**Hand-over after the visit to the citizens' offices group**

They run public service offices and want staff freed from greeting people and collecting papers. They need an indoor reception robot: it drives, has a screen for a face, talks, listens, reads staff badges and carries a document tray. They will take 1,000 a year for at least three years. Factory cost should stay under €2,000 each, with tooling spread over those three years.

What they expect:

- **Size:** at most 450 mm wide, 600 deep and 1,250 tall, everything included. At most 32 kg, so two people can lift it. It must turn round in a 900 mm gap between desks.
- **Driving:** leads a visitor at 0.6 m/s over polished tile and carpet. Their buildings have 10 mm door sills and 1 in 12 ramps. It must stand still on a ramp without power and must not drive over a stair edge.
- **Tray:** carries 2 kg and takes an A4 file crosswise. The robot photographs papers lying on it. With the tray loaded, a visitor pressing 80 N on the middle of its front edge must not tip the robot.
- **Face:** their Android software is laid out for a 9.7 inch, 4:3 touch display, 197 x 148 mm lit. It should face eyes 1.2 to 1.6 m high from a metre away, and turn 70 degrees to each side. People will push the head by hand; that must not break it.
- **Power:** nine hours at its post per charge. Their docks are already installed: two pads 186 mm apart, 14 mm above the floor, supplying 29.4 V at 3 A.
- **Staff:** a latching stop button within reach, and a way to push a stopped robot aside.
- **Service:** battery and wheels changed on site with hand tools, without dismantling the body.

## Design

## What the visitors and the floor ask

Three cases size the robot: a hand on the loaded tray, a 10 mm sill and the 1 in 12 ramp. I budget 25 kg, but the pieces add up to an estimated 28.3 kg, or 278 N, and I use that. With 2 kg on the tray, the ramp pulls with 30.3 x 9.81 x 0.083 = 25 N.

## Turning between desks

The tray reaches 330 mm ahead of the body's axis, so the place of the driven wheels decides the turning room.

| Choice | Option | Result |
|---|---|---|
| Driven wheels | at the rear, 119 behind the axis | tray corner sweeps 950 mm: too wide |
| | **near the middle, 12 ahead** | sweeps 710 mm |
| Their mounting | rigid | front wheels on a 10 mm sill lift them 5 mm off the floor |
| | **sprung, 10 down and 11 up** | they stay on the floor |
| Front support | 50 mm castors | contact trails 23 mm back; 71 N on the tray lifts the rear |
| | **80 mm omni wheels** | 100 N lifts the rear |
| Tray's support | torso shell | a visitor's hand would load thin plastic |
| | **metal arm on the frame** | the frame carries the tray; only a hard press can bend the arm onto the shell |

The 100 N comes from moments about the front wheels, 141 mm ahead. I estimate the centre of mass 4 mm ahead of the axis. The sprung tyres carry 135 N, so 278 x 0.137 - 135 x 0.129 = 20.7 N m. The tray's 2 kg take 1.8, and 18.8 / 0.189 m = 100 N. A 10 mm steel plate over the rear castors is ballast as well as their mounting.

## Wheels that give way and come out downward

Each driven wheel is a 140 mm hub motor, which saves gearbox, coupling and separate bearings. Its axle is clamped in a milled carrier on two 10 mm guide rods with ball bushes. Two springs press with about 35 N a wheel; the weight of wheel and carrier brings the tyre load to 67 N.

The motors give 2 N m each, 5 at peak. That is 57 N of thrust, and at peak as much as the tyres can grip, against 25 N on the ramp. Their power-off brakes hold 2 x 1.5 / 0.07 = 43 N. At 95 rpm the robot does 0.7 m/s.

The axle cap is undone from below, and openings in the chassis let the wheel drop out. The castors unscrew from below. Front wheels and wheel driver come out together on a cradle.

## Seeing the floor and the people

A lidar stands in an 18 mm gap between base and skirt, with an unbroken view of about 250 degrees ahead between the posts. Six drop sensors guard the edges. The front corner pair leans 50 degrees and sees the floor 56 mm ahead of the front wheels. Stopping from 0.3 m/s at 1 m/s² takes 45 mm and leaves 0.04 s to react; from 0.2 m/s it takes 20 mm and leaves 0.18 s. So the controller must let these sensors guard only up to 0.2 m/s; the program's notes still allow 0.3 and have to be changed. Faster, and only forward, a range sensor in the skirt must see floor 0.6 m ahead.

## A face that looks up

From a metre away, eyes at 1.2 and 1.6 m need about 13 and 32 degrees of upward tilt. The head goes from 8 to 38, and pans 80 each way.

| Axis | Needs | Has |
|---|---|---|
| Pan | 0.02 kg m² x 5 rad/s² = 0.1 N m to start the head | 0.7 N m motor, 20:40 gears: 1.2 after losses |
| Tilt | under 1.6 kg x 9.81 x 0.067 m = 1.05 N m | 1 N m worm motor, 20:30 gears: 1.4 after losses |

A spur gear motor with a brake would also hold the tilt, but the worm locks by itself. It must then be protected from hands, so four disc springs press the yoke on a fibre ring with 410 N. At a friction of 0.3 the ring gives 410 x 0.01175 x 0.3 = 1.4 N m; the washer on the yoke's other face adds about 410 x 0.006 x 0.2 = 0.5.

Two 25 x 37 bearings, 31 mm apart, carry the pan shaft. A 50 N shove at the top of the head, more than the robot takes without tipping, acts 341 mm above the upper one and loads it with 50 x 372 / 31 = 600 N, under a quarter of its static rating of some 2.6 kN. Two leads pass through the 18 mm bore with slack; 160 degrees of travel need no slip ring.

A camera in the crest looks down past the glass. With the head about 20 degrees up and facing ahead, its axis meets the tray near the middle.

## The tray and its load path

The tray is 6 mm clear acrylic, 330 x 195, lit from its rear edge. It rises 14.5 degrees toward the visitor, so papers do not slide off its front. Under 80 N plus 2 kg, the 4 mm aluminium arm sees 25.9 N m at its bend: over a section of 116 x 4² / 6 mm³ that is 84 MPa, about half its yield. Over the arm's width, the acrylic sees 14.6 N m / 696 mm³ = 21 MPa at the clamp, under a third of its short-term strength of some 70; the notches at its screw holes are to be tested.

## Shells with tools, frame without

At 1,000 a year the visible shells earn moulds. Thermoformed skins would need bonded bosses and trimmed seams. There are 22 moulds; at an assumed €15,000 each they cost €110 a robot over three years. Inside, laser-cut sheet needs no tools, so the cost aim keeps the frame flat or bent.

| Pieces | Material | Process and what it asks |
|---|---|---|
| Base shell, band, hatch | PC-ABS | moulded, for kicks; draft |
| Skirt, torso, head, pods, collar, neck | ABS | moulded; walls mostly 2.5 to 3 mm, cored bosses |
| Light covers | PC | moulded, diffusing |
| Chassis, castor plate, cradle, tilt side plates | mild steel S235 | laser, bent where needed |
| Uprights; shell, skirt, drop and card brackets | steel DC01 | laser, bent, zinc plated |
| Deck, tray arm, neck plates, head frame, yoke | aluminium 5052-H32 | laser, bent; gear pilots reamed |
| Carriers, tilt block | aluminium 6061-T6 | sawn and milled |
| Posts, pan housing and shaft | aluminium 6061-T6 | turned |
| Gear wheels; pinions | brass C360; free-cutting steel | turned, hobbed |
| Tray, face panel | acrylic | laser, clear edges |

Both neck axes use the same pinion, and one upright and one shell bracket serve every place of their kind.

Bought: hub motors and driver, gear motors, castors, omni wheels, lidar, display, Android computer, sensors and a 24 V, 12 Ah battery.

## Wiring, building, servicing

The loom rises at the back through a 34 mm hole in the deck. The battery stands on a door under the chassis and is unplugged through a rear hatch in the base.

The base is built first, then deck, lidar and uprights. Front shells are screwed on from behind. The neck is built on the bench and lowered in; the motion board and rear shells follow. The face hangs on the tilt pin by two open slots, and its shell halves close round the neck. Tray and battery come last.

## Check against the brief

| Target | Verdict |
|---|---|
| 450 x 600 x 1,250 mm | met: 386 x 528 x 1,115 |
| 32 kg | met by estimate: 28.3; over my own budget |
| 900 mm gap | met: 710 |
| 0.6 m/s | met on tile: 0.7; the drag of carpet has to be measured against the 57 N thrust |
| 10 mm sill | partly missed: rolling forward only; not from a standstill on polished tile, nor reliably in reverse. Front wheels must be larger, and omni wheels of the same size must replace the rear castors, whose swing would not fit the wider stance asked for below. Their size has to be worked out for both ways on polished tile, added ballast included, and may raise the base |
| Ramp, also without power | met: 57 N thrust, 43 N brakes, against 25 N; for that the tyres need a friction of 25 / 135 = 0.19 |
| Stair edge | to be tested; reverse only slowly |
| 2 kg | met: alone it gives the arm 12 MPa, and the acrylic 1.4 N m / 696 mm³ = 2 MPa, against the 10 or so that acrylic bears for years |
| A4 file | missed in depth: 169 mm are free, so 41 overhang. A tray 40 longer would cut the 100 N to about 81. It must still grow by 41: the robot is then 568 deep and sweeps under 800, but arm and acrylic have to be worked out again |
| Photographing papers | to be tested for legibility |
| 80 N on the tray | met on a level floor: 100 N at mid-edge. Missed facing down a 1 in 12 ramp, where about 45 N lifts the rear (centre of mass some 270 up). A corner is to be tested. It is no handrail. The front wheels and their drop sensors must move ahead, and the base's front with them, as the wheels already stand close behind it; how far has to be worked out for this ramp and the longer tray |
| Display | met: 9.7 inch, 4:3, touch, 196.6 x 147.5 mm lit |
| Eye heights, 70 degrees | met: 8 to 38 up, 80 each way |
| Head pushed by hand | missed, because a push can tip the robot; the neck itself is to be tested: tilt has a clutch; pan drives back through its gearbox. With a full tray, 17 N forward at its top lifts the rear castors (18.8 / 1.1 m), and 50 N tips the robot. The wheels must also stand wider apart, front to rear too, and the drop sensors with them, with more ballast low down; how much has to be worked out for 50 N from any side, within 450 x 600 mm and 32 kg. Even at 32 kg the stance must reach 50 x 1.115 / (32 x 9.81) = 0.18 m from the centre of mass all round, and that this fits is still to be shown |
| Nine hours | not shown: 95% of 288 Wh / 28 W = 9.8 h; the rest is kept for the brake release. But 28 W covers only the ratings of computer, display, lights and sensors. Converter losses, wheel driver and motors have to be added; if the average then passes 30 W, or less as the battery ages, the battery must grow |
| Dock | met: contacts 186 apart, tips at 11 mm with 6 of travel. They clear a sill by only 1 mm, which wear of the castors can use up, so their height must be set anew with the larger wheels |
| Stop button | met: latching, on the back, 742 mm up; the wheels brake at 1 m/s², 0.18 m from 0.6 m/s |
| Pushing aside | met with battery power, by a brake release button; with a flat battery the brakes drag. So the controller must stop the robot and switch all else off at 5% charge, a cut-off that the power circuit doesn't have yet: the 14 Wh left would feed both brakes, 8 W together, for 1.8 h |
| Speech, badges | to be tested |
| Service | met: from below, with the robot raised; battery and brake leads are unplugged through the rear hatch, the wheel motors' leads at the lowered cradle |
| €2,000 | not costed, which must be done before release; hub motors, tool-free frame and shared pieces serve it |

The model that follows doesn't have the wider stance with its ballast, the larger wheels or the longer tray yet. The stance holds up its release, because people could be hurt; so do the larger wheels and the tray, which shape the same base.

design.py (build123d, millimetres) builds the pieces and their assembly, and ends with product, the parts list, where each made piece names the folder of its shop programs. Part 1 of 5:

FILE: design.py
"""Reception robot with a screen face: two sprung hub wheels, a lidar gap, a waisted torso with a tray, and a head that pans and tilts."""

import functools
import math

from build123d import *


# ------------------------------------------------------------------------------------------------ axes and pose
PAN, TILT = 2, 35
PAN_RANGE, PAN_OVERRUN = 80, 5  # each way, and on to the hard stop
TILT_UP, TILT_DOWN = 3, 27
TILT_Z = 927  # height of the tilt axis
FACE_AHEAD, FACE_ABOVE = 67, 23  # middle of the screen from the tilt axis
WHEEL_D, WHEEL_W, TRACK, AXLE_Y = 140, 45, 270, -12
DROOP, BUMP = 10, 11  # travel of the suspension, for sills of 10 and ramps of 1 in 12

# ------------------------------------------------------------------------------------------------ skin
# Rows: place along the loft, half width, low side, high side, fullness (0 an ellipse, 1 a rectangle; a pair for low and high), widest line.
WALL, THIN, DRAFT, CORED = 3, 2.5, 0.8, 2.2  # large and small mouldings; ribs grow from this depth in the wall
TONGUE, REBATE, RIM_REBATE = (1.6, 2.8, 2.5, 0.1), (1.45, 3.2, 2.8, 0), (1.45, 5, 2.8, 0)  # lapped seams: from and to under the skin, length, and taper a side
LAP_FROM, LAP_PLAY, LAP_ROOT, RIB, SKIRT_RIBS, TORSO_RIBS = 10, 0.5, 0.3, (7.5, 1.3), (245, 335), (400, 445, 490)  # ribs back each tongue
LEDGE, HATCH_GAP, KEY_W = 5, 0.4, 14  # a hatch lies on a ledge; a key interrupts ledge or lap
BASE_A, BASE_B, BASE_CROWN, BASE_CORNER = 193, 198, 620, 80  # half width, half depth, radius of sides and corners
BAND_Z, STEP_Z, STEP, BASE_TOP, BASE_LEAN, BASE_EDGE = 24, 58, 5, 198, 5.5, 10
COVER_INSET, COVER_T, MOUTH_INSET = 42, 2, 76  # the black floor of the lidar gap, and the opening under it
PLATE_W, PLATE_H, PLATE_T, PLATE_Z = 204, 62, 0.5, 151  # name plate
GLOW_Z, SKIRT_Z, WAIST_Z = 216, 227, 357
SKIRT = [(SKIRT_Z, 165, -167, 167, 0.66), (254, 156, -161, 161, 0.62), (278, 143, -151, 151, 0.55), (296, 129, -141, 141, 0.47), (310, 115, -131, 131, 0.42),
         (328, 106, -120, 120, 0.4), (348, 103, -113.5, 113.5, 0.41), (366, 103, -113, 113, 0.42)]
TORSO = [(WAIST_Z, 107.5, -117.5, 117.5, 0.42), (372, 112.5, -122, 122, 0.43), (392, 116, -125, 125, 0.44), (427, 120, -127, 127, 0.45), (511, 127.5, -131, 131, 0.48),
         (607, 132.5, -133, 133, 0.5), (660, 132.5, -132, 132, 0.5), (715, 131.5, -129, 129, 0.5), (760, 130, -125, 125, 0.5), (812, 127, -119, 119, 0.5)]
SEAM_Z, SEAM_SLOPE, RIM_SLOPE, SEAM_GAP = 771, 10, 5, 0.4  # the collar's seam and rim fall toward the front
COLLAR = [(0, 129.5, -128, 123.4, 0.5), (10, 126.5, -124, 117, 0.48), (21, 119, -115, 106, 0.42), (31, 108, -104, 92, 0.33), (37, 100, -95, 83, 0.25)]
NECK_W, FLARE_D, FLARE_Z, NECK_TOP = 95, 142, 797, 900
NECK_DEPTH, NECK_FULL = 68, 0.3  # the neck is oval, which leaves 25 for a finger under the chin at the end of the nod
FLARE = [(FLARE_Z + up, *(way * (size + share * (FLARE_D - size)) / 2 for way, size in ((1, NECK_W), (-1, NECK_DEPTH), (1, NECK_DEPTH))), NECK_FULL * (1 - share))
         for up, share in ((0, 1), (5, 0.81), (9, 0.6), (13, 0.4), (16.5, 0.19), (20, 0.05), (25, 0))]
POD_Z, POD_TOP = 650, 158
POD = [(122, 53, -138, 114, (0.1, 0.5)), (135, 51.5, -131, 112.5, (0.1, 0.5)), (146, 46, -108, 108, (0.15, 0.5)), (154, 38, -80, 101, (0.25, 0.5)), (POD_TOP, 32, -62, 95, (0.35, 0.5))]
HALO_L, HALO_W, HALO_BAND, HALO_H, HALO_UP = 140, 50, 9, 4.5, 20  # the lit ring on each pod
GLASS, GLASS_T, TAPE_T = (127, -114, 108, (0.68, 0.72)), 1.5, 0.5
SCREEN_W, SCREEN_H = 196.6, 147.5
BEZEL = [(0, 130, -117, 136, (0.68, 0.47)), (6, 131.5, -119, 137, (0.68, 0.47)), (16, 132, -120, 138, (0.68, 0.47))]
SKULL = [(BEZEL[-1][0] + SEAM_GAP, *BEZEL[-1][1:]), (40, 130.5, -118, 136, (0.62, 0.43)), (70, 125, -113, 129, (0.53, 0.38)), (100, 113, -103, 115, (0.42, 0.33)), (125, 96, -89, 97, 0.3),
         (145, 74, -70, 75, 0.28), (158, 52, -49, 52, 0.27), (164, 36, -34, 36, 0.27)]
CREST = [(-42, 34, 98, 122, 0.1, 108), (-37, 60, 76, 131, 0.15, 92), (-28, 85, 52, 134, 0.2, 76), (-15, 106, 28, 135.4, 0.25, 58), (0, 120, 10, 136, 0.3, 42)]
BROW_SLOPE, EYE_W, EYE_L, EYE_AHEAD, EYE_LENS = 7.5, 60, 30, 21, 4  # underside of the crest, its camera insert, and the lens ahead of the insert's middle
EYE_T, EYE_SEAT, EYE_LEDGE = 1, 0.75, 3
THROAT_W, THROAT_FRONT, THROAT_TOP, THROAT_CORNER = 120, 19.5, -40, 46  # the neck's opening in the head
EAR_D, EAR_ROOT, EAR_X, EAR_UP, EAR_BACK = 70, 104, 131, 2, 62
LENS_X, LENS_UP, LENS_D = 14, 95, 11  # the two face cameras
TRAY_W, TRAY_L, TRAY_T, TRAY_SLOPE, TRAY_Y, TRAY_Z = 330, 195, 6, 14.5, -140, 643
CLAMP_W, CLAMP_H, CLAMP_FRONT, CLAMP_BACK, HOOD_W = 185, 18, -25, 5, 134
WINDOW_W, WINDOW_H, WINDOW_Z = 138, 30, 648.5  # in the chest, for the tray arm
SLOT_W, SLOT_H, SLOT_Z, SLOT_BACK, SLOT_EAR = 130, 8, 728, -102, 73
DOME_D, DOME_Z, SPOT_D, SPOT_Z = 18, 622, 10, 594  # chest sensors
GRILLE_Z, GRILLE_PITCH, GRILLE_ROWS, GRILLE_D, DIMPLE_D = 400, 7.4, 13, 3, 2
INSET_W, INSET_H, INSET_Z, INSET_BACK, INSET_EAR = 36, 66, 320, -110, (27, 305)  # sensor insert of the skirt
INSET_SENSORS = {"window": 336, "camera": 318, "sonar": 299.5}
RANGE_DIP, RANGE_PILOT_L = 15, 5.6  # the range sensor looks down, and sees the floor from 0.34 m ahead; its screws' holes are drilled
SENSOR_SEAT, SENSOR_EAR, LUG_T, SENSOR_BOSS, CAMERA_EAR = 10, 13, 1.6, 4.6, 35  # each sensor is screwed by two lugs to bosses
HATCH, BASE_HATCH = (132, 226, 560), (224, 84, 118)  # width, height, and middle above the floor
STOP_Z, STOP_Y, PANEL_Z, PANEL_Y = 742, 119, 280, 128  # stop button and switch panel
RELEASE_X, RELEASE_Y = 48, 115  # the button that frees the wheels for pushing

# ------------------------------------------------------------------------------------------------ data sheets: castor, ball bush, loudspeaker, pan motor, buttons, cable clip, clutch parts
CASTOR_D = 50  # wheel diameter
CASTOR_W = 20  # tread width
CASTOR_H = 70  # total height, floor to plate top
CASTOR_PL = 60  # plate length
CASTOR_PW = 60  # plate width
CASTOR_PT = 2  # plate thickness
CASTOR_HX = 48  # bolt holes apart, along the plate's length
CASTOR_HY = 48  # bolt holes apart, along its width
CASTOR_HOLE = 6.2  # bolt hole
CASTOR_OFF = 23  # axle behind the swivel axis
CASTOR_HUB = 25  # hub length, between the fork's legs
CASTOR_AXLE = 6  # axle bolt
CASTOR_T = 2  # fork sheet thickness
CASTOR_RACE = 40  # diameter of the swivel bearing
CASTOR_RH = 8  # height of the swivel bearing

BALL_BUSH_D = 19  # outer diameter, for an H7 bore
BALL_BUSH_L = 55  # length
BALL_BUSH_SPAN = 44  # over the circlips' grooves
BALL_BUSH_GROOVE = (18, 1.3)  # DIN 471, 19 x 1.2

SPEAKER_FRAME_W = 66  # frame's width, both ways
SPEAKER_FRAME_DEEP = 33  # depth behind the flange
SPEAKER_FRAME_CUT = 61  # cut-out
SPEAKER_FRAME_PITCH = 53  # between the screw holes, both ways
SPEAKER_FRAME_HOLE = 3.6  # screw hole
SPEAKER_FRAME_TRAY = 19  # basket depth
SPEAKER_FRAME_MAG = 45  # magnet diameter
SPEAKER_FRAME_MAG_T = 8  # magnet thickness
SPEAKER_FRAME_MAG_ID = 22  # magnet's hole
SPEAKER_FRAME_PLATE = 3  # thickness of each steel plate at the magnet

GEAR_MOTOR_SPUR_D = 37  # gearbox diameter
GEAR_MOTOR_SPUR_GEARS = 26.5  # gearbox length
GEAR_MOTOR_SPUR_CAN = 34.5  # motor diameter
GEAR_MOTOR_SPUR_CAN_L = 30.8  # motor length behind the gearbox
GEAR_MOTOR_SPUR_OFF = 7  # shaft from the gearbox's middle
GEAR_MOTOR_SPUR_SHAFT = 6  # shaft diameter
GEAR_MOTOR_SPUR_FLAT = 5.5  # shaft over its flat
GEAR_MOTOR_SPUR_SHAFT_L = 21  # shaft's end from the front
GEAR_MOTOR_SPUR_FLAT_L = 12  # length of the flat
GEAR_MOTOR_SPUR_BOSS = 12  # boss round the shaft, diameter
GEAR_MOTOR_SPUR_BOSS_H = 6  # boss height
GEAR_MOTOR_SPUR_RING = 31  # circle of the six M3 threads, diameter
GEAR_MOTOR_SPUR_ENCODER = 13  # length of the encoder, 0 without

EMERGENCY_STOP_D = 16  # threaded body in the hole
EMERGENCY_STOP_COLLAR = 20  # collar diameter
EMERGENCY_STOP_COLLAR_H = 5  # collar height
EMERGENCY_STOP_HEAD = 30  # mushroom head diameter
EMERGENCY_STOP_HEAD_H = 14  # head height
EMERGENCY_STOP_RISE = 27  # head's top above the panel, without a key
EMERGENCY_STOP_TRAVEL = 4  # travel to the latch
EMERGENCY_STOP_KEY_D = 0  # lock barrel in the head, 0 for twist release
EMERGENCY_STOP_PANEL = 2  # panel thickness that it is drawn for
EMERGENCY_STOP_MAX_PANEL = 3.5  # thickest panel
EMERGENCY_STOP_NUT = 20  # fixing ring diameter
EMERGENCY_STOP_NUT_H = 4  # fixing ring height
EMERGENCY_STOP_DEEP = 28  # depth behind the panel's front, without solder tabs
EMERGENCY_STOP_BLOCK_W = 8.8  # width of one contact block
EMERGENCY_STOP_BLOCK_L = 17.8  # length of the contact blocks
EMERGENCY_STOP_BLOCKS = 2  # contact blocks side by side
EMERGENCY_STOP_SCREW = 0  # head of a terminal screw, turned from behind (0: solder tabs)
EMERGENCY_STOP_TERM_W = 2.8  # solder tab's width (0: screw terminals)
EMERGENCY_STOP_TERM_T = 0.5  # solder tab's thickness
EMERGENCY_STOP_TERM_L = 6  # solder tab's length

PUSH_BUTTON_BARREL = 12  # barrel thread, major diameter
PUSH_BUTTON_HEAD = 14  # head diameter
PUSH_BUTTON_HEAD_H = 1.5  # head height
PUSH_BUTTON_BUTTON = 9  # button diameter
PUSH_BUTTON_RAISE = 0.3  # how far the button stands above the head
PUSH_BUTTON_TRAVEL = 1.5  # button travel
PUSH_BUTTON_THREAD_L = 12  # threaded length behind the panel's front
PUSH_BUTTON_DEPTH = 18  # depth behind the panel's front, without the tabs
PUSH_BUTTON_TABS = [[-2.5, 0], [2.5, 0]]  # tabs' places, x and y
PUSH_BUTTON_TAB_L = 5  # tab length
PUSH_BUTTON_NUT = 14  # nut across flats
PUSH_BUTTON_PANEL = 2  # panel thickness for which the nut is drawn
PUSH_BUTTON_RING = []  # diameter of the light ring, on lit sizes

P_CLIP_NYLON_D = 5  # diameter of the cable or bundle that it holds
P_CLIP_NYLON_W = 10  # width of the band
P_CLIP_NYLON_T = 1.2  # thickness of the band
P_CLIP_NYLON_BEND = 1  # inner radius of the upper leg's bend
P_CLIP_NYLON_HOLE = 4.4  # screw hole
P_CLIP_NYLON_HX = 10.5  # from the cable's axis to the screw
P_CLIP_NYLON_END = 15.5  # from the cable's axis to the legs' end

SPRING_PIN_D = 3  # nominal diameter: that of the drilled hole
SPRING_PIN_L = 24  # length
SPRING_PIN_WALL = 0.6  # wall thickness
SPRING_PIN_CHAMFER = 0.6  # length of the tapered ends
SPRING_PIN_SLOT = 0.36  # slot width, fitted

DISC_SPRING_OD = 16  # outside
DISC_SPRING_ID = 8.2  # inside
DISC_SPRING_T = 0.6  # thickness
DISC_SPRING_FITTED = 0.71  # height at 410 N; it is 1.05 unloaded

# ------------------------------------------------------------------------------------------------ chassis
SHEET, STEEL, ALLOY = 1.5, 3, 4  # frame sheet, steel plate, aluminium plate
CHASSIS_T, SHELF_T, STAND_T = 4, 10, 2  # the castor plate holds the castors' threads, and its weight stands against the tray's
CLEAR = {3: 3.4, 4: 4.5, 5: 5.5, 6: 6.6, 8: 8.5}
CLINCH = {3: (4.2, 6.3, 1.5), 4: (5.4, 7.9, 2), 5: (6.4, 8.7, 2)}  # shank, body, height
CLINCH_POST = {3: 4.2, 4: 7.1}  # shank of a self-clinching standoff
PILOT = {2.2: 1.7, 2.9: 2.3, 4.2: 3.3}
INSERT_D, INSERT_L, INSERT_HOLE = 5, 6, 4.6  # a heat-set insert melts its knurl into a hole 0.4 to 0.5 smaller
WASHER = {5: (10, 5.3, 1), 8: (16, 8.4, 1.6), 10: (20, 10.5, 2)}  # ISO 7089: outside, bore, thickness
AXLE_Z, AXLE_D, AXLE_FLATS = WHEEL_D / 2, 15, 12
BRAKE_D, BRAKE_W = 70, 8.5  # the hub motor's brake stands out of its outer cover
WHEEL_SLOT, AXLE_NOTCH = 146, (72, 50)  # a wheel comes out downward with its axle and cap: the notch's inner end and width
CASTOR_X, CASTOR_Y, CASTOR_WELL, WELL_MOUTH, WELL_WAY = 124, 119, 100, 76, 26  # rear castors, and the way that each well opens through the chassis' edge
OMNI_D, OMNI_W, OMNI_ROLLER, OMNI_ROLLERS, OMNI_SLEEVE = 80, 32, (15, 16.5), 8, (12, 8.1, 36)  # the front wheels roll sideways too, so they need no room to swivel
OMNI_X, OMNI_Y, OMNI_ROOM = 96, -141, 3
CRADLE_SPAN, CRADLE_EAR, CRADLE_SCREWS = (-168, -108), 12, [(x, y) for x in (-54, 54) for y in (-117, -159)]  # front wheels and wheel driver come out downward on it
DRIVER_Y, DRIVER_Z, DRIVER_WAY, STAND_SCREWS = -155, 104, (78, 52, -135), [(x, y) for x in (-24, 24) for y in (-144, -131)]  # the driver stands on end in an opening of the chassis
UNDER, SHELF_Z = BAND_Z - CHASSIS_T, CASTOR_H + SHELF_T
SPACERS = [(-95, 66), (-42, 156), (42, 156), (95, 66)]
PILLAR_X, PILLAR_Y, PILLAR_D, PILLAR_TOP = 122, {"Front": -92, "Rear": 82}, 10, BASE_TOP - COVER_T - WALL  # four pillars carry the base shell
STRAP_POST_L = 120
BAY_Y, BAY_W, BAY_D, BAY_PITCH, BOARD_LIFT, BOARD_T = 134, 150, 72, (142, 64), 10, 1.6  # power board and wheel driver
POSTS, POST_D, DECK_Z = [(x, y) for x in (-58, 58) for y in (-45, 65)], 16, 222
DECK_TOP = DECK_Z + ALLOY
BATTERY, BATTERY_PLAY, PAD_T, STRAP_POST = (80, 180, 120), 0.5, 6, (50, 22)
DOOR, DOOR_SCREW = (88, 210), (30, 98.5)  # the battery stands on a door under the chassis
GUIDE_X, GUIDE_Y, GUIDE_D = 92, 38, 10
GUIDE_SEAT, GUIDE_SPIGOT, TOMMY = 7, (6.95, 2.5), (3, 19)  # each end of a rod sits in a reamed hole; a cross hole above the balls' track holds it while it is tightened
CARRIER, CAP_SCREW_Y, CAP_T, CAP_THREAD = (32, 104, BALL_BUSH_SPAN - 2 * BALL_BUSH_GROOVE[1]), 15, 6, 14
DROOP_STOP_L, BUFFER_L = 25, 30
BALL_BUSH_Z = BAND_Z + DROOP_STOP_L + DROOP
CARRIER_Z = BALL_BUSH_Z + (BALL_BUSH_L - CARRIER[2]) / 2
BRIDGE_Z = CARRIER_Z + CARRIER[2] + BUMP + BUFFER_L
SPRING_D, SPRING_WIRE, SPRING_COILS, SPRING_FREE = 15, 1.4, 10, 43.5  # 35 N a wheel as fitted and 4 N at full droop; with its own weight each tyre carries 67 N
SPRING_Z = BALL_BUSH_Z + BALL_BUSH_L + WASHER[10][2]
BAND_SCREWS = [(sx * x, sy * y) for x, y in ((20, 183), (173, 70)) for sx in (-1, 1) for sy in (-1, 1)]
FRONT_DROP, REAR_DROP, REAR_DROP_TURN, DROP_SCREW = (46, -182), (124, 174), 10, 12  # drop sensors: the rear pair stands in the castors' tracks, 78 behind them in reverse
CORNER_DROP, DROP_AHEAD, DROP_FOOT = (132, -158, 33), 50, [(0, 22), (0, 31)]  # the front corner pair leans, and sees the floor 56 ahead of the front wheels
DROP_VIEW = 8  # the notch that a corner sensor looks through reaches so far beyond its beam's middle
CONTACT_X, CONTACT_Y, CONTACT_TIP, CONTACT_TRAVEL, CONTACT_HOLE = 93, 173, 11, 6, 15  # over the dock's pads, which are 186 apart and 14 high
CONTACT_BARREL, CONTACT_TAIL, BLOCK, BLOCK_SCREWS = 13, 17, (44, 16, 5), [(-15, 0), (-27, 0)]
BASE_CLIP = (92, 165)  # brackets of the base hatch
LIDAR_Y, LIDAR_D, LIDAR_TOP, LIDAR_PITCH, LIDAR_FEET = -95, 70, 246, 40, (57, 18)
TRUNK_Y, TRUNK_D, WIRE_HOLE, NECK_HOLE = 100, 34, 8, 16
BUSH_BORE = {8: 5, 16: 13, 18: 15, 34: 30}  # nylon cable bushes, by their holes
GLOW_SCREWS = [(sx * x, sy * y) for x, y in ((146, 0), (104, 133)) for sx in (-1, 1) for sy in ((-1, 1) if y else (1,))]
GLOW_HOLE = 3.8  # wide for M3, to take up the scatter of the light band's shrinkage

# ------------------------------------------------------------------------------------------------ frame
WEB_X, FLANGE_Y, FLANGE_X, FOOT_X, FOOT_SCREW, FRAME_TOP = 70, 50, 48, 96, (85, 28), 736.5
RAIL_X = 58  # the row of holes in each flange
HAT_H, HAT_X, HAT_Y, BOSS_X = 26, 46, 86.5, 32  # shell brackets
SKIRT_HAT, FRONT_HATS, BACK_HATS, HATCH_HATS = {-1: 330, 1: 310}, (452, 675), (400, 700), (470, 650)  # no rear bracket stands in line with a front screw
CLIP_X, CLIP_Y, CLIP_Z, CLIP_FOOT = {-1: 105, 1: 80}, 110, 246, 15  # skirt brackets, front and rear
GUSSETS, GUSSET_T = (36, 20), 1.2  # spans of the chest bosses' gussets
SPEAKER_Z, SPEAKER_ROWS, SPEAKER_PITCH, SPEAKER_WIRE, BOX_D, BOX_L, BOX_SCREW = 402, (376, 428), SPEAKER_FRAME_PITCH, (0, -25), 67, 49, 16
BOARD_ROWS, MOTION, MOTION_PITCH, MOTION_Z = (500, 620), (100, 120), (90, 100), 560
LEAD_CLIPS, LEAD_CLIP_OUT, LEAD_CLIP_LIFT = {"head": -1, "tilt": 1, "trunk": -1}, 12, 12  # leads that are clipped by their plugs, and the side of each screw
ARM_ROWS, ARM_W, CLAMP_SCREWS, CLAMP_SCREW_Y = (515, 600), 116, (-45, -15, 15, 45), -15
POD_SCREWS, POD_POST, POD_WIRE = (-20, 60), 60, HALO_UP - (HALO_L - HALO_BAND) / 2

# ------------------------------------------------------------------------------------------------ neck and head
MODULE, BACKLASH, PINION, PAN_TEETH, TILT_TEETH, FACE_W, PINION_HUB = 1, 0.08, 20, 40, 30, 8, (15, 6.5)
PAN_CENTRES, TILT_CENTRES = MODULE * (PINION + PAN_TEETH) / 2, MODULE * (PINION + TILT_TEETH) / 2
NECK_PLATE_TOP = FRAME_TOP + ALLOY
PAN_BEARING, TILT_BEARING = (25, 37, 7), (8, 16, 5)  # 6805 and F688
PAN_JOURNAL, PAN_SEAT, TILT_SEAT = PAN_BEARING[0] - 0.01, PAN_BEARING[1] - 0.02, TILT_BEARING[1] - 0.01  # g6, N7 and M7: only the outer rings are pressed
PAN_RELIEF, PAN_LEAD_IN = 24.6, 0.8  # the shaft is relieved between its journals
PILOT_PLAY = 0.02  # of the spigots in H7 holes that set the gears' centres
HOUSING_Z, HOUSING_H, HOUSING_D, SPIGOT_D, HOUSING_FLANGE, HOUSING_SCREW, SHOULDER_D = 737, 38, 46, 44, (68, 5), 20, 34
SHAFT_Z, SHAFT_BORE, SHAFT_COLLAR, SHAFT_FLANGE, SHAFT_PILOT, SHAFT_SCREW, SHAFT_FLAT = 714, 18, (28, 4), (45, 7), (22, 3), 12.5, (11.5, 9)
GROOVE = (23.9, 1.3)  # DIN 471, 25 x 1.2
ADAPTER_Z = HOUSING_Z + HOUSING_H + SHAFT_COLLAR[1] + SHAFT_FLANGE[1]
ADAPTER_D, ADAPTER_TOP = 96, ADAPTER_Z + ALLOY
PAN_HUB, PAN_GEAR_Z = (36, 9), 723.5
MOTOR_POSTS, MOTOR_PLATE_T = [(x, PAN_CENTRES + GEAR_MOTOR_SPUR_OFF) for x in (-30, 30)], 2.5
MOTOR_POST_D, MOTOR_POST_L, MOTOR_SEAT = 12, 25, 7
MOTOR_SPIGOT = (MOTOR_SEAT - PILOT_PLAY, 2)
PAN_MOTOR_Z = FRAME_TOP - MOTOR_POST_L - MOTOR_PLATE_T
PAN_MOTOR_SCREWS = [(GEAR_MOTOR_SPUR_RING / 2 * math.cos(math.radians(a)), GEAR_MOTOR_SPUR_RING / 2 * math.sin(math.radians(a)) - GEAR_MOTOR_SPUR_OFF) for a in (30, 150, 210, 330)]
STOP_R, STOP_SPAN, EYE_ANGLE, EYE_SCREW_R = 40, 11, 76, 51  # hard stops and optical switches
COLLAR_POSTS, COLLAR_POST_L, COLLAR_BORE = [(64, 0), (0, 64), (-64, 0), (0, -64)], 50, 112
SLEEVE_POSTS, SLEEVE_POST_L = [(x, y) for x in (-14, 14) for y in (-25, 25)], 30
CHEEK_X, CHEEK_W, CHEEK_SCREW, CHEEK_HEAD = 22, 40, (37, 12), (50, -12, 28)  # side plates of the tilt axis
TILT_BLOCK, TILT_BLOCK_UNDER, TILT_BLOCK_SCREWS = (40, 25), 10, [(-14, 9.5), (14, 9.5)]  # one bore carries both tilt bearings
TILT_FLANGE, WORM_BOSS = (18, 1.1), 10  # the bearing's flange and the motor's boss sit in reamed holes of a side plate
WORM_SCREWS = [(y, z) for y in (-9, 9) for z in (-25, 8)]
YOKE_X, YOKE_SCREWS, TILT_HUB, TILT_GEAR_X = 41, [(x, y) for x in (-24, 24) for y in (-30, -2)], 24, 32
FRICTION_RING, DISCS, END_WASHER = (26, 21, 1), 4, (16, 4.3, 1.2)  # the tilt clutch: 410 N on the ring slip at 2 N m
TILT_STOP_R, TILT_STOP_ANGLE, TILT_OVERRUN, STOP_SLEEVE = 26, 40, 0.5, (10, 5.3, 20)  # two sleeves on the side plates run in arcs of the yoke
YOKE_SEAT, YOKE_FLARE = 8.15, 18  # the open slot by which the yoke sits on the tilt pin; the home switch sees the edge of its lead-in
GUARD_W, GUARD_H, GUARD_SPAN = 37, 11, (-22, 2)
EAR_POST, YOKE_SPAN, YOKE_BACK = 80, (-45, 14), 83
FLOOR, LCD, HEAD_FRAME, HEAD_FRAME_T, ROOF_UP, ROOF_SLOPE = 4.3, (208, 160, 5.5), 14, 2, 114.2, 11.5
DISPLAY_SCREWS = [(x, y) for x in (-76, 76) for y in (-52, 52)]
BEZEL_SCREWS = [(-115, 0), (115, 0), (-55, 91), (55, 91), (-60, -94), (60, -94)]
SKULL_POSTS, SKULL_POST_L = [(x, y) for x in (-88, 88) for y in (-62, 68)], 30
CREST_SCREWS = [(-38, 120), (38, 120)]
COMPUTER, COMPUTER_UP, COMPUTER_PITCH = (130, 68), 54, (120, 58)
VOICE, VOICE_BACK, VOICE_PITCH, MIC_PITCH = (64, 48), 46, (54, 38), (32, 32)
MIC_SEAL, MIC_GAP = (10, 4, 6), 4.4  # a foam ring is squeezed between each microphone's port and its hole in the crown
CARD, CARD_TURN, CARD_SLOPE, CARD_AT, CARD_EAR, CARD_FOOT = (36, 26, 8), 30, 50, (20, -110.5, 30), 14, [(0, -62), (0, -74)]  # the reader lies close behind the collar's left front

# ------------------------------------------------------------------------------------------------ where the plugs stand on each board
POWER_PLUGS = {"battery": (-62, -20.4), "thermistor": (-69, -5), "switch": (-3, -3), "drive": (50, -18), "contacts": (-14, -13), "socket": (-58, -5), "stop": (36, 1), "trunk": (30, 16),
               "signals": (28, 27), "can": (50, -2), "rear left drop": (62, 23), "rear right drop": (47, 23), "front left drop": (62, 14.5), "front right drop": (47, 14.5),
               "left corner drop": (62, 6), "right corner drop": (47, 6), "left brake": (-36, 31.5), "right brake": (-50, 31.5), "release": (-13, 31.5)}
MOTION_PLUGS = {  # the way that the mouth faces, and the place along that edge
    "lidar": (270, -30.5), "signals": (270, -12), "trunk": (270, 8), "speaker": (270, 21), "dock": (270, 31), "head": (90, -28), "stop": (90, -10), "pan": (90, 3), "tilt": (90, 28),
    "floor camera": (180, 36), "card": (180, 24), "left switch": (180, 12), "range bar": (180, 0), "tray": (180, -11), "range window": (180, -22), "hem": (180, -33),
    "left pod": (180, -41), "right pod": (0, 35), "right switch": (0, 12), "presence": (0, 0), "light": (0, -11), "sonar": (0, -24)}
DRIVER_PLUGS = {"right": (-45, 20), "can": (-15, 20), "drive": (15, 20), "left": (45, 20)}
COMPUTER_PLUGS = {"trunk": (14, -28), "floor camera": (32, -28), "display": (-44, -28), "face cameras": (44, 28), "crest camera": (-44, 28), "voice": (0, 29), "left ear": (-52, 0), "right ear": (52, 0)}

MIN = (Align.CENTER, Align.CENTER, Align.MIN)
CUT = Mode.SUBTRACT
UP, DOWN, FRONT, REAR, RIGHT, LEFT = (0, 0, 1), (0, 0, -1), (0, -1, 0), (0, 1, 0), (1, 0, 0), (-1, 0, 0)

NECK = Rot(0, 0, PAN)
HEAD = NECK * Pos(0, 0, TILT_Z) * Rot(-TILT, 0, 0)
BACKWARD = Plane((0, 0, 0), x_dir=LEFT, z_dir=REAR).location  # y up, z to the rear
FORWARD = Plane.XZ.location  # y up, z to the front
SIDES = [Plane((0, 0, 0), x_dir=(0, s, 0), z_dir=(s, 0, 0)).location for s in (1, -1)]  # y up, z outward
TURNS = [Rot(0, 0, 0), Rot(0, 0, 180)]
FLIP = Rot(180, 0, 0)
FACE = HEAD * Pos(0, -FACE_AHEAD, FACE_ABOVE) * BACKWARD
SEAM = Pos(0, 0, SEAM_Z) * Rot(SEAM_SLOPE, 0, 0)
TRAY = Pos(0, TRAY_Y, TRAY_Z) * Rot(-TRAY_SLOPE, 0, 0)
BROW = Pos(0, GLASS[2], 0) * Rot(BROW_SLOPE, 0, 0) * Pos(0, 0, -EYE_AHEAD) * Rot(-90, 0, 0)  # in the head: z into the crest
ROOF = Pos(0, ROOF_UP, VOICE_BACK) * Rot(ROOF_SLOPE - 90, 0, 0)  # in the head: z toward the crown
CARD_BASE, CARD_PAD = Rot(0, 0, CARD_TURN) * Pos(CARD_AT[0], 0, NECK_PLATE_TOP), Pos(0, *CARD_AT[1:]) * Rot(CARD_SLOPE, 0, 0)


# ------------------------------------------------------------------------------------------------ shapes that many pieces share
def tan(degrees):
    return math.tan(math.radians(degrees))


def polar(r, degrees):
    return r * math.cos(math.radians(degrees)), r * math.sin(math.radians(degrees))


def corners(x, y):
    return [(sx * x, sy * y) for sx in (-1, 1) for sy in (-1, 1)]


def grid(pitch, x=0, y=0):
    return [(x + u, y + v) for u, v in corners(pitch[0] / 2, pitch[1] / 2)]


def squircle(z, a, low, high, full, mid=0, start=81):
    """A closed outline between ellipse and rectangle at height z, widest at y = mid."""
    points = []
    for k in range(40):
        t = math.radians(start + 9 * k)
        upper = math.sin(t) > 0
        f = full[upper] if isinstance(full, tuple) else full
        r = math.sqrt(2 / (1 + math.sqrt(1 - f * math.sin(2 * t) ** 2)))
        points.append((a * r * math.cos(t), mid + r * math.sin(t) * (high - mid if upper else mid - low), z))
    return Wire([Edge.make_spline(points, periodic=True, parameters=list(range(41)))])


def grown(outline, by):
    a, low, high, full = outline
    return a + by, low - by, high + by, full


def even(rows, count):
    """Rows at even steps, on curves that pass through the given ones and never overshoot them."""
    flat = [(*r[:4], *(r[4] if isinstance(r[4], tuple) else (r[4], r[4])), r[5] if len(r) > 5 else 0) for r in rows]
    steps = [math.hypot(b[0] - a[0], b[1] - a[1]) for a, b in zip(flat, flat[1:])]
    rates = [[(v - u) / h for u, v in zip(a, b)] for a, b, h in zip(flat, flat[1:], steps)]
    slopes = [rates[0], *([2 * p * q / (p + q) if p * q > 0 else 0 for p, q in zip(a, b)] for a, b in zip(rates, rates[1:])), rates[-1]]
    out = []
    for i in range(count):
        s, k = i * sum(steps) / (count - 1), 0
        while k < len(steps) - 1 and s > steps[k]:
            s, k = s - steps[k], k + 1
        t, h = s / steps[k], steps[k]
        out.append([(1 + 2 * t) * (1 - t) ** 2 * a + t * (1 - t) ** 2 * h * p + t * t * (3 - 2 * t) * b + t * t * (t - 1) * h * q
                    for a, b, p, q in zip(flat[k], flat[k + 1], slopes[k], slopes[k + 1])])
    return out


def body(rows, count, wall=0.0, past=(0, 0), start=81, slope=lambda z: 0):
    """A smooth solid along z through rows. With wall: the room inside it. past: how far it runs on beyond each end. slope: each section's tilt about x."""
    rows, moved = even(rows, count), []
    for k, row in enumerate(rows):
        a, b = rows[max(k - 1, 0)], rows[min(k + 1, count - 1)]
        leans = [math.atan2(way * (b[i] - a[i]), b[0] - a[0]) for i, way in ((1, 1), (2, -1), (3, 1))]
        shift = wall * math.sin(sum(leans) / 3)
        insets = [(wall - shift * math.sin(lean)) / math.cos(lean) for lean in leans]
        moved.append([row[0] + shift, row[1] - insets[0], row[2] + insets[1], row[3] - insets[2], *row[4:]])
    for end, near, z in ((0, 1, rows[0][0] - past[0]), (-1, -2, rows[-1][0] + past[1])):
        t = (z - moved[end][0]) / (moved[end][0] - moved[near][0])
        moved[end] = [u + (u - v) * t for u, v in zip(moved[end], moved[near])]
    return Solid.make_loft([Pos(0, 0, r[0]) * Rot(slope(r[0]), 0, 0) * squircle(0, *r[1:4], (r[4], r[5]), r[6], start) for r in moved])


def skin_y(rows, x, z):
    """How far the skin of the skirt or the torso stands from the middle plane at x, z."""
    fine = even(rows, 60)
    low, high = next((p, q) for p, q in zip(fine, fine[1:]) if q[0] >= z)
    _, a, _, b, full, *_ = [u + (v - u) * (z - low[0]) / (high[0] - low[0]) for u, v in zip(low, high)]
    return b * math.sqrt((1 - (x / a) ** 2) / (1 - full * (x / a) ** 2))


def peg(d, z0, z1, draft=0.0):
    """A round post from z0, where it is d across, to z1; it widens on the way by the draft."""
    far, way = d + 2 * abs(z1 - z0) * tan(draft), Plane((0, 0, z0), x_dir=(0.6, 0.8, 0), z_dir=UP if z1 > z0 else DOWN)
    return Solid.make_cone(d / 2, far / 2, abs(z1 - z0), way) if draft else Solid.make_cylinder(d / 2, abs(z1 - z0), way)


def slab(w, h, r, z0, z1, draft=0.0):
    """The same with a rounded rectangle, or a slot if r is half of its narrow side."""
    with BuildPart() as block:
        with BuildSketch(Plane.XY.offset(z0)):
            if 2 * r >= min(w, h):
                SlotOverall(max(w, h), min(w, h), rotation=90 * (h > w))
            elif r:
                RectangleRounded(w, h, r)
            else:
                Rectangle(w, h)
        extrude(amount=z1 - z0, taper=-draft)
    return block.part


def bent(line, t, r):
    """The section of a sheet t thick, bent along the middle line with inside radius r."""
    points = [Vector(*p) for p in line]
    ways = [(b - a).normalized() for a, b in zip(points, points[1:])]
    normals = [Vector(-w.Y, w.X) for w in ways]
    mitres = [normals[0], *((m + n) / (1 + m.dot(n)) for m, n in zip(normals, normals[1:])), normals[-1]]
    left, right = ([p + m * (side * t / 2) for p, m in zip(points, mitres)] for side in (1, -1))
    section = Face(Wire.make_polygon(right + left[::-1]))
    for k in range(1, len(points) - 1):
        inner, outer = (left, right) if ways[k - 1].cross(ways[k]).Z > 0 else (right, left)
        for corner, radius in ((inner[k], r), (outer[k], r + t)):
            section = section.fillet_2d(radius, [section.vertices().sort_by_distance(corner)[0]])
    return section


def holes(d, spots, frame=Pos(), reach=(-10, 10)):
    """Drills for one size of hole, at spots in the frame's x and y."""
    return [frame * Pos(x, y) * peg(d, *reach) for x, y in spots]


def pilots(screw, spots, z0, z1):
    """Cored holes for tapping screws, which narrow from their mouths at z0."""
    return [Pos(x, y) * peg(PILOT[screw], z0, z1, -0.6) for x, y in spots]


def revolved(profile):
    """A round piece from its half section, as (radius, z) corners."""
    with BuildPart() as piece:
        with BuildSketch(Plane.XZ):
            with BuildLine():
                Polyline(*profile, close=True)
            make_face()
        revolve(axis=Axis.Z)
    return piece.part


def lap(skin, seam, size):
    """The tongue or the rebate of a lapped seam. skin(wall): the room that lies a wall under the skin. seam: the flat face on which it stands."""
    outer, inner, length, taper = size
    with BuildPart() as strip:
        for face in seam.faces():
            way, (roots, tips) = face.normal_at(), (((face & skin(outer + by)) - skin(inner - by)).faces() for by in (0, taper))
            for root in roots:
                tip = tips.sort_by_distance(root.center())[0]
                add(Solid.make_loft([Pos(way * -LAP_ROOT) * root.outer_wire(), Pos(way * length) * tip.outer_wire()], ruled=True))
    return strip.part


def hatch_outline(size, gap=0):
    w, h, z = size
    return BACKWARD * Pos(0, z) * slab(w + 2 * gap, h + 2 * gap, 16 + gap, 80, 260)


def hatch_mouth(size, gap=0):
    """The opening within a hatch's ledge, with the notch for its key at the top."""
    w, h, z = size
    return hatch_outline(size, gap - LEDGE) + BACKWARD * Pos(0, z + h / 2 - LEDGE) * slab(KEY_W + 2 * gap, 2 * (LEDGE + gap), 0, 100, 260)


def hatch_seat(skin, size):
    """What a shell gives up for a hatch: half of its wall, and all of it within the ledge."""
    return [hatch_outline(size, HATCH_GAP) - skin(WALL / 2), hatch_mouth(size, HATCH_GAP)]


def wells(spots, grow=0):
    """Screw wells of a back half or a hatch, as the room in them, or grown by a wall."""
    return [BACKWARD * Pos(x, z) * peg(9 + 2 * grow, y + THIN - grow, 200, DRAFT) for x, z, y in spots]


def hatch_cover(skin, size, spots):
    """A hatch with its rebated edge and its screw wells."""
    with BuildPart() as hatch:
        add(skin(0))
        add(hatch_outline(size), mode=Mode.INTERSECT)
        add(skin(WALL).cut(*wells(spots, THIN)), mode=CUT)
        add((hatch_outline(size, 1) - hatch_mouth(size)) & skin(WALL / 2 - 0.1), mode=CUT)
        add(wells(spots) + [BACKWARD * Pos(x, z) * peg(CLEAR[4], y - 1, y + 5) for x, z, y in spots], mode=CUT)
    return hatch.part


def gear_outline(teeth):
    """Involute teeth of 20 degrees, the first centred on +x."""
    pitch = MODULE * teeth / 2
    base, root, tip = pitch * math.cos(math.radians(20)), pitch - 1.25 * MODULE, pitch + MODULE
    unwound = lambda r: math.sqrt(max(r * r / base**2 - 1, 0)) - math.acos(min(base / r, 1))
    half = lambda r: math.degrees((math.pi * MODULE / 2 - BACKLASH) / (2 * pitch) + unwound(pitch) - unwound(r))
    edges = []
    for k in range(teeth):
        at, step = 360 * k / teeth, 360 / teeth
        rise, fall = ([polar(r, at + side * half(r)) for r in (root, pitch, tip)] for side in (-1, 1))
        edges += [Edge.make_three_point_arc(*rise), Edge.make_three_point_arc(rise[2], polar(tip, at), fall[2]), Edge.make_three_point_arc(*fall[::-1]),
                  Edge.make_three_point_arc(fall[0], polar(root, at + step / 2), polar(root, at + step - half(root)))]
    return Face(Wire(edges))


# ------------------------------------------------------------------------------------------------ base shells
@functools.cache
def base_outline(inset):
    """The base in plan: four crowned sides and four round corners."""
    with BuildSketch() as plan:
        with Locations((0, BASE_CROWN - BASE_B)):
            Circle(BASE_CROWN - inset)
        for centre, turn in (((0, BASE_B - BASE_CROWN), 0), ((BASE_CROWN - BASE_A, 0), 0), ((BASE_A - BASE_CROWN, 0), 180)):
            with Locations(Location(centre, turn)):
                Circle(BASE_CROWN - inset, mode=Mode.INTERSECT)
        fillet(plan.vertices(), BASE_CORNER - inset)
    return plan.sketch.face()


def base_body(*levels):
    """A solid through (height, inset) levels of the base's outline."""
    return Solid.make_loft([Pos(0, 0, z) * base_outline(inset).outer_wire() for z, inset in levels], ruled=True)


def base_inset(z):
    return STEP + (z - STEP_Z) * tan(BASE_LEAN)


def base_skin(wall=0, past=0):
    """The base shell as a solid, or the room that lies one wall inside it."""
    top, sunk = BASE_TOP - wall, BASE_TOP - COVER_T - wall
    with BuildPart() as skin:
        add(base_body((STEP_Z - past, base_inset(STEP_Z - past) + wall), (top, base_inset(top) + wall)))
        fillet(skin.edges().group_by(Axis.Z)[-1], BASE_EDGE - wall)
        add(base_body((sunk, COVER_INSET - wall), (top + 1, COVER_INSET - wall - 0.2)), mode=CUT)  # seat of the gap cover
    return skin.part


PILLARS = {end: [(-PILLAR_X, y), (PILLAR_X, y)] for end, y in PILLAR_Y.items()}
SHELL_SCREWS = PILLARS["Front"] + PILLARS["Rear"]
CASTORS = [(-CASTOR_X, CASTOR_Y), (CASTOR_X, CASTOR_Y)]


def make_base_shell():
    with BuildPart() as shell:
        add(base_skin())
        add(base_skin(WALL, 1), mode=CUT)
        add(base_body((BASE_TOP - 10, MOUTH_INSET), (BASE_TOP, MOUTH_INSET)), mode=CUT)
        add(holes(CLEAR[4], SHELL_SCREWS, Pos(0, 0, BASE_TOP)), mode=CUT)
        add(hatch_seat(base_skin, BASE_HATCH), mode=CUT)
    return shell.part


BASE_HATCH_SCREWS = [(s * BASE_CLIP[0], SHELF_Z + CLIP_Z - DECK_TOP, BASE_CLIP[1]) for s in (-1, 1)]


def make_base_hatch():  # for the fuses and the plugs of the power board
    return hatch_cover(base_skin, BASE_HATCH, BASE_HATCH_SCREWS)


def band_wells(grow=0):
    """The bosses are cored from above, down to the screws' tips."""
    return [Pos(x, y) * peg(4.6 + 2 * grow, BAND_Z + 15 - grow, STEP_Z + 1, DRAFT) for x, y in BAND_SCREWS]


def make_base_band():
    under = STEP_Z - WALL
    with BuildPart() as band:
        add(base_body((BAND_Z, 0), (STEP_Z - 4, 1), (STEP_Z, STEP)))
        add(base_body((BAND_Z - 1, WALL), (under - 2, WALL + 1), (under, WALL + 3)), mode=CUT)
        add(base_body((STEP_Z - 1, 8.8), (STEP_Z + 3, 8.9)))  # the lip that locates the shell
        add(base_body((STEP_Z, 10.9), (STEP_Z + 4, 10.8)), mode=CUT)
        add(base_body((under - 1, 22), (STEP_Z + 1, 22)), mode=CUT)
        for z, room in ((under, OMNI_ROOM), (STEP_Z, OMNI_ROOM + 1)):  # flange and lip give way to the front wheels, and the flange to the castors' plates
            add([Pos(x, OMNI_Y) * slab(OMNI_W + 2 * room, 2 * OMNI_D, 0, z, STEP_Z + 4) & base_body((under, 8.3), (STEP_Z + 4, 8.3)) for x in (-OMNI_X, OMNI_X)], mode=CUT)
        add(holes(math.hypot(CASTOR_PL, CASTOR_PW), CASTORS, reach=(under, STEP_Z)), mode=CUT)
        add([Pos(x, y) * peg(8, BAND_Z, under + 1, DRAFT) for x, y in BAND_SCREWS])
        add(band_wells() + pilots(4.2, BAND_SCREWS, BAND_Z, BAND_Z + 13), mode=CUT)
    return band.part


def make_gap_cover():
    with BuildPart() as cover:
        with BuildSketch():
            add(base_outline(COVER_INSET + 0.5))
            with Locations(*POSTS):
                Circle(POST_D / 2 + 1, mode=CUT)
            with Locations(*SHELL_SCREWS):
                Circle(CLEAR[4] / 2, mode=CUT)
            with Locations((0, TRUNK_Y)):
                Circle(TRUNK_D / 2, mode=CUT)
        extrude(amount=COVER_T)
    return cover.part


PLATE_R = (BASE_CROWN - base_inset(PLATE_Z)) / math.cos(math.radians(BASE_LEAN)) + 0.1  # on adhesive film


def make_name_plate():
    spread = math.degrees(PLATE_W / 2 / PLATE_R)
    with BuildPart() as plate:
        with BuildSketch():
            with BuildLine():
                inner, outer = (CenterArc((0, PLATE_R), PLATE_R + t, 270 - spread, 2 * spread) for t in (0, PLATE_T))
                Line(inner @ 0, outer @ 0)
                Line(inner @ 1, outer @ 1)
            make_face()
        extrude(amount=PLATE_H / 2, both=True)
    return plate.part


HEM, GLOW_TOP = SKIRT[0][1:], SKIRT_Z - SEAM_GAP


def make_light_band():
    with BuildPart() as band:
        add(Solid.make_loft([squircle(GLOW_Z, *grown(HEM, -1.5)), squircle(GLOW_TOP, *HEM)]))
        add(Solid.make_loft([squircle(GLOW_Z + THIN, *grown(HEM, -1.2 - THIN)), squircle(SKIRT_Z + 1, *grown(HEM, 0.1 - THIN))]), mode=CUT)
        add(Solid.extrude(Face(squircle(GLOW_Z - 1, *grown(HEM, -28))), (0, 0, 5)), mode=CUT)
        add([Pos(x, y) * peg(7, DECK_Z, GLOW_Z + 1, 2) for x, y in GLOW_SCREWS])
        add(holes(GLOW_HOLE, GLOW_SCREWS, Pos(0, 0, GLOW_Z)), mode=CUT)
    return band.part


# ------------------------------------------------------------------------------------------------ skirt and torso
# side: -1 the front half, 1 the back. Their features are drawn in the frame that looks at them: y up, z outward.
VIEW = {-1: FORWARD, 1: BACKWARD}
SKIRT_SCREWS = {side: [(s * x, z, y) for x, z, y in ((BOSS_X, SKIRT_HAT[side], HAT_Y), (CLIP_X[side], CLIP_Z, CLIP_Y)) for s in (-1, 1)] for side in VIEW}

SENSOR_EARS = [(-SENSOR_EAR, 0), (SENSOR_EAR, 0)]
CHEST_SCREWS, BACK_SCREWS, HATCH_SCREWS = ([(x, z, HAT_Y) for z in hats for x in (-BOSS_X, BOSS_X)] for hats in (FRONT_HATS, BACK_HATS, HATCH_HATS))


@functools.cache
def skirt_skin(side, wall=0, past=0):
    return body(SKIRT, 12, wall, (past, past), start=-81 * side)


@functools.cache
def torso_skin(side, wall=0, past=0):
    return body(TORSO, 22, wall, (past, past), start=-81 * side)


def back_skin(wall):
    return torso_skin(1, wall, 1)


def other_half(side):
    return VIEW[-side] * Pos(0, 550) * slab(500, 900, 0, 0, 300)


def above_seam(gap=0):
    return SEAM * slab(400, 400, 0, -gap, 100)


def bosses(rows, skin, spots, d, hole):
    """Bosses of a front half, from their ends out into the wall, and their cored holes."""
    posts = [FORWARD * Pos(x, z) * peg(d, y, 200, DRAFT) & skin for x, z, y in spots]
    return posts, [FORWARD * Pos(x, z) * peg(hole, y, skin_y(rows, x, z) - 4, -0.55) for x, z, y in spots]


def gussets(rows, skin, spots):
    """Four gussets on each boss, from behind its insert out into the wall."""
    fins = []
    for x, z, y in spots:
        for span, turn in zip(GUSSETS, (0, 90)):
            with BuildPart() as fin:
                for depth, width, t in ((y + INSERT_L, 8, GUSSET_T), (skin_y(rows, x, z) + 3, span, GUSSET_T + 0.8)):
                    with BuildSketch(Plane(FORWARD * Pos(x, z, depth))):
                        Rectangle(width, t, rotation=turn)
                loft()
            fins.append(fin.part & skin)
    return fins


def side_lap(skin, side, low, high):
    """Down both side seams: the tongue of a front half, or the rebate of a back one."""
    play = LAP_PLAY * (side > 0)
    seam = BACKWARD * Pos(0, (low + high) / 2) * Face.make_rect(400, high - low + 2 * play)
    return lap(lambda wall: skin(side, wall, 1), seam, REBATE if side > 0 else TONGUE)


def skirt_lap(side):
    return side_lap(skirt_skin, side, SKIRT_Z + LAP_FROM, SKIRT[-1][0] - LAP_FROM)


def torso_lap(side):
    return side_lap(torso_skin, side, WAIST_Z + LAP_FROM, POD_Z + POD[0][2] - LAP_FROM)


def seam_ribs(rows, skin, heights):
    """Ribs of a back half, which stand behind the front half's tongue."""
    reach, t = RIB
    widths = [min(even(rows, 200), key=lambda row: abs(row[0] - z))[1] for z in heights]
    return [BACKWARD * Pos(s * a, z) * slab(2 * reach, t, 0, 0, 90, 0.55) & skin for a, z in zip(widths, heights) for s in (-1, 1)]


def switch_pocket(grow=0):
    return BACKWARD * Pos(0, PANEL_Z) * slab(100 + 2 * grow, 32 + 2 * grow, 8 + grow, PANEL_Y - grow, 200, 2)


def stop_pocket(grow=0):
    return BACKWARD * Pos(0, STOP_Z) * peg(45 + 2 * grow, STOP_Y - grow, 200, 5)


def release_pocket(grow=0):
    return BACKWARD * Pos(RELEASE_X, STOP_Z) * peg(20 + 2 * grow, RELEASE_Y - grow, 140, 5)


def inset_opening():
    return FORWARD * Pos(0, INSET_Z) * slab(INSET_W + 0.4, INSET_H + 0.4, INSET_W, 90, 200)


def pod_openings():
    outline = grown(POD[0][1:], 0.5)
    return [Pos(0, 0, POD_Z) * side * Solid.extrude(Face(squircle(100, *outline, start=start)), (0, 0, 50)) for side, start in zip(SIDES, (81, 99))]


def grille():
    """Sound holes in staggered rows, and the blind dimples that carry the pattern on to both sides."""
    through, blind = [], []
    for row in range(GRILLE_ROWS):
        up = (row - (GRILLE_ROWS - 1) / 2) * GRILLE_PITCH * 0.65
        for k in range(-11, 12):
            x = (k + row % 2 / 2) * GRILLE_PITCH
            if (x / 45) ** 2 + ((up - 5) / 42) ** 2 < 1:
                through.append((x, GRILLE_Z + up))
            elif abs(x) < 72 - abs(up) / 2:
                blind.append((x, GRILLE_Z + up))
    return through, blind


def make_skirt_front():
    inner = skirt_skin(-1, WALL / 2, 2)
    posts, cores = bosses(SKIRT, inner, SKIRT_SCREWS[-1], 9, INSERT_HOLE)
    studs, cored = bosses(SKIRT, inner, [(s * INSET_EAR[0], INSET_EAR[1], -INSET_BACK) for s in (-1, 1)], 6, PILOT[2.9])
    with BuildPart() as shell:
        add(skirt_skin(-1))
        add(skirt_skin(-1, WALL, 1), mode=CUT)
        add(other_half(-1), mode=CUT)
        add([*posts, *studs, skirt_lap(-1)])
        add([*cores, *cored, inset_opening()], mode=CUT)
    return shell.part


def make_skirt_back():
    with BuildPart() as shell:
        add(skirt_skin(1))
        add(skirt_skin(1, WALL, 1).cut(*wells(SKIRT_SCREWS[1], THIN), switch_pocket(THIN)), mode=CUT)
        add(other_half(1), mode=CUT)
        add(seam_ribs(SKIRT, skirt_skin(1, CORED, 2), SKIRT_RIBS))
        add([*wells(SKIRT_SCREWS[1]), switch_pocket(), skirt_lap(1)], mode=CUT)
        add([BACKWARD * Pos(x, z) * peg(CLEAR[4], y - 1, y + 5) for x, z, y in SKIRT_SCREWS[1]], mode=CUT)
        with BuildSketch(Plane(BACKWARD * Pos(0, PANEL_Z, PANEL_Y + 1))):
            with Locations((-30, 0)):
                Rectangle(19.2, 12.9)  # rocker switch
            Circle(6.1)  # dock receiver, M12
            with Locations((30, 0)):
                Circle(4.1)  # charge socket 5.5 x 2.1, M8
        extrude(amount=-5, mode=CUT)
    return shell.part


def make_torso_front():
    inner = torso_skin(-1, WALL / 2, 2)
    posts, cores = bosses(TORSO, inner, CHEST_SCREWS, 9, INSERT_HOLE)
    studs, cored = bosses(TORSO, inner, [(x, SLOT_Z, -SLOT_BACK) for x in (-SLOT_EAR, SLOT_EAR)], 6, PILOT[2.9])
    seats, piloted = bosses(TORSO, inner, [(x, z, skin_y(TORSO, 0, z) - SENSOR_SEAT) for z in (DOME_Z, SPOT_Z) for x, _ in SENSOR_EARS], SENSOR_BOSS, PILOT[2.2])
    through, blind = grille()
    with BuildPart() as shell:
        add(torso_skin(-1))
        add(torso_skin(-1, WALL, 1), mode=CUT)
        add([other_half(-1), above_seam(SEAM_GAP)], mode=CUT)
        add(pod_openings(), mode=CUT)
        add([*posts, *studs, *seats, torso_lap(-1)])
        add(gussets(TORSO, torso_skin(-1, CORED, 2), CHEST_SCREWS))
        add(cores + cored + piloted, mode=CUT)
        with BuildSketch(Plane.XZ.offset(-SLOT_BACK + 1)):
            with Locations((0, SLOT_Z)):
                SlotOverall(SLOT_W + 0.4, SLOT_H + 0.4)
            with Locations((0, WINDOW_Z)):
                RectangleRounded(WINDOW_W, WINDOW_H, 5)
            with Locations((0, DOME_Z)):
                Circle(DOME_D / 2 + 0.1)
            with Locations((0, SPOT_Z)):
                Circle(SPOT_D / 2 + 0.1)
        extrude(amount=50, mode=CUT)
        add(holes(GRILLE_D, through, FORWARD, (100, 140)) + [FORWARD * Pos(x, z) * peg(DIMPLE_D, skin_y(TORSO, x, z) - 0.9, 140) for x, z in blind], mode=CUT)
    return shell.part


def make_torso_back():
    with BuildPart() as shell:
        add(torso_skin(1))
        add(torso_skin(1, WALL, 1).cut(*wells(BACK_SCREWS, THIN), stop_pocket(THIN), release_pocket(THIN)), mode=CUT)
        add([other_half(1), above_seam(SEAM_GAP)], mode=CUT)
        add(pod_openings(), mode=CUT)
        add(seam_ribs(TORSO, torso_skin(1, CORED, 2), TORSO_RIBS))
        add([*wells(BACK_SCREWS), stop_pocket(), release_pocket(), torso_lap(1), *hatch_seat(back_skin, HATCH)], mode=CUT)
        add(holes(CLEAR[4], [s[:2] for s in BACK_SCREWS], BACKWARD, (HAT_Y - 1, HAT_Y + 5)), mode=CUT)
        add(holes(16.2, [(0, STOP_Z)], BACKWARD, (STOP_Y - 5, STOP_Y + 1)), mode=CUT)
        add(holes(PUSH_BUTTON_BARREL + 0.2, [(RELEASE_X, STOP_Z)], BACKWARD, (RELEASE_Y - 5, RELEASE_Y + 1)), mode=CUT)
    return shell.part


def make_hatch():
    with BuildPart() as hatch:
        add(hatch_cover(back_skin, HATCH, HATCH_SCREWS))
        with BuildSketch(Plane(BACKWARD * Pos(0, HATCH[2], 110))):
            with GridLocations(9, 96, 10, 2):
                SlotOverall(36, 3.5, rotation=90)  # vents
        extrude(amount=40, mode=CUT)
    return hatch.part


INSET = {name: FORWARD * Pos(0, z, -1 - INSET_BACK) * Rot(RANGE_DIP * (name == "window"), 0, 0) * Pos(0, 0, 3) for name, z in INSET_SENSORS.items()}


def sensor_moulding():
    back, floor, (ear_x, ear_z) = -INSET_BACK - 2, -INSET_BACK, INSET_EAR
    seat, lugs = floor + 2 - SENSOR_SEAT, [(x, INSET_SENSORS[name]) for name in ("camera", "sonar") for x, _ in SENSOR_EARS]
    wedges = [FORWARD * Pos(x, INSET_SENSORS["window"] + 1.3) * slab(SENSOR_BOSS, SENSOR_BOSS + 1, SENSOR_BOSS, seat - 1, back, DRAFT) for x, _ in SENSOR_EARS]
    with BuildPart() as insert:
        add(FORWARD * Pos(0, INSET_Z) * slab(INSET_W, INSET_H, INSET_W, back, 170, -0.6))
        add(skirt_skin(-1, -0.5), mode=Mode.INTERSECT)
        add(FORWARD * Pos(0, ear_z) * slab(2 * ear_x + 9, 9, 9, back, floor))
        add(FORWARD * Pos(0, INSET_Z) * slab(INSET_W - 6, INSET_H - 6, INSET_W, floor, 170, 0.6), mode=CUT)
        with BuildSketch(Plane.XZ.offset(back)):
            with Locations((0, INSET_SENSORS["window"])):
                SlotOverall(10.6, 5)
            with Locations((0, INSET_SENSORS["camera"])):
                Circle(7.6)
            with Locations((0, INSET_SENSORS["sonar"])):
                Circle(8.1)
            with Locations((-ear_x, ear_z), (ear_x, ear_z)):
                Circle(CLEAR[3] / 2)
        extrude(amount=2, mode=CUT)
        add([FORWARD * Pos(x, z) * peg(SENSOR_BOSS, seat, back, DRAFT) for x, z in lugs])
        add([wedge - INSET["window"] * slab(INSET_W, INSET_W, 0, -2 * SENSOR_SEAT, -SENSOR_SEAT) for wedge in wedges])
        add([FORWARD * core for core in pilots(2.2, lugs, seat, back)], mode=CUT)
    return insert.part


def make_sensor_insert():
    with BuildPart() as insert:
        add(sensor_moulding())
        add(holes(PILOT[2.2], SENSOR_EARS, INSET["window"], (-SENSOR_SEAT, RANGE_PILOT_L - SENSOR_SEAT)), mode=CUT)
    return insert.part


def make_slot_insert():
    back, floor = -SLOT_BACK - 2, -SLOT_BACK
    at = FORWARD * Pos(0, SLOT_Z)
    with BuildPart() as insert:
        add(at * slab(SLOT_W, SLOT_H, SLOT_H, back, 140, -0.6))
        add(torso_skin(-1, 0.4), mode=Mode.INTERSECT)
        add(at * slab(2 * SLOT_EAR + 12, 14, 14, back, floor))
        add(at * slab(SLOT_W - 4, SLOT_H - 4, SLOT_H, floor, 140, 0.6), mode=CUT)
        add([at * slab(90, 3, 3, back - 1, floor + 1), *holes(CLEAR[3], [(-SLOT_EAR, 0), (SLOT_EAR, 0)], at, (back - 1, floor + 1))], mode=CUT)
    return insert.part


def halo(grow, z0, z1, draft=0.0):
    """The pod's ring of light, widened on both edges by grow."""
    outer = slab(HALO_W + 2 * grow, HALO_L + 2 * grow, HALO_W, z0, z1, -draft)
    return outer - slab(HALO_W - 2 * (HALO_BAND + grow), HALO_L - 2 * (HALO_BAND + grow), HALO_W, z0, z1, draft)
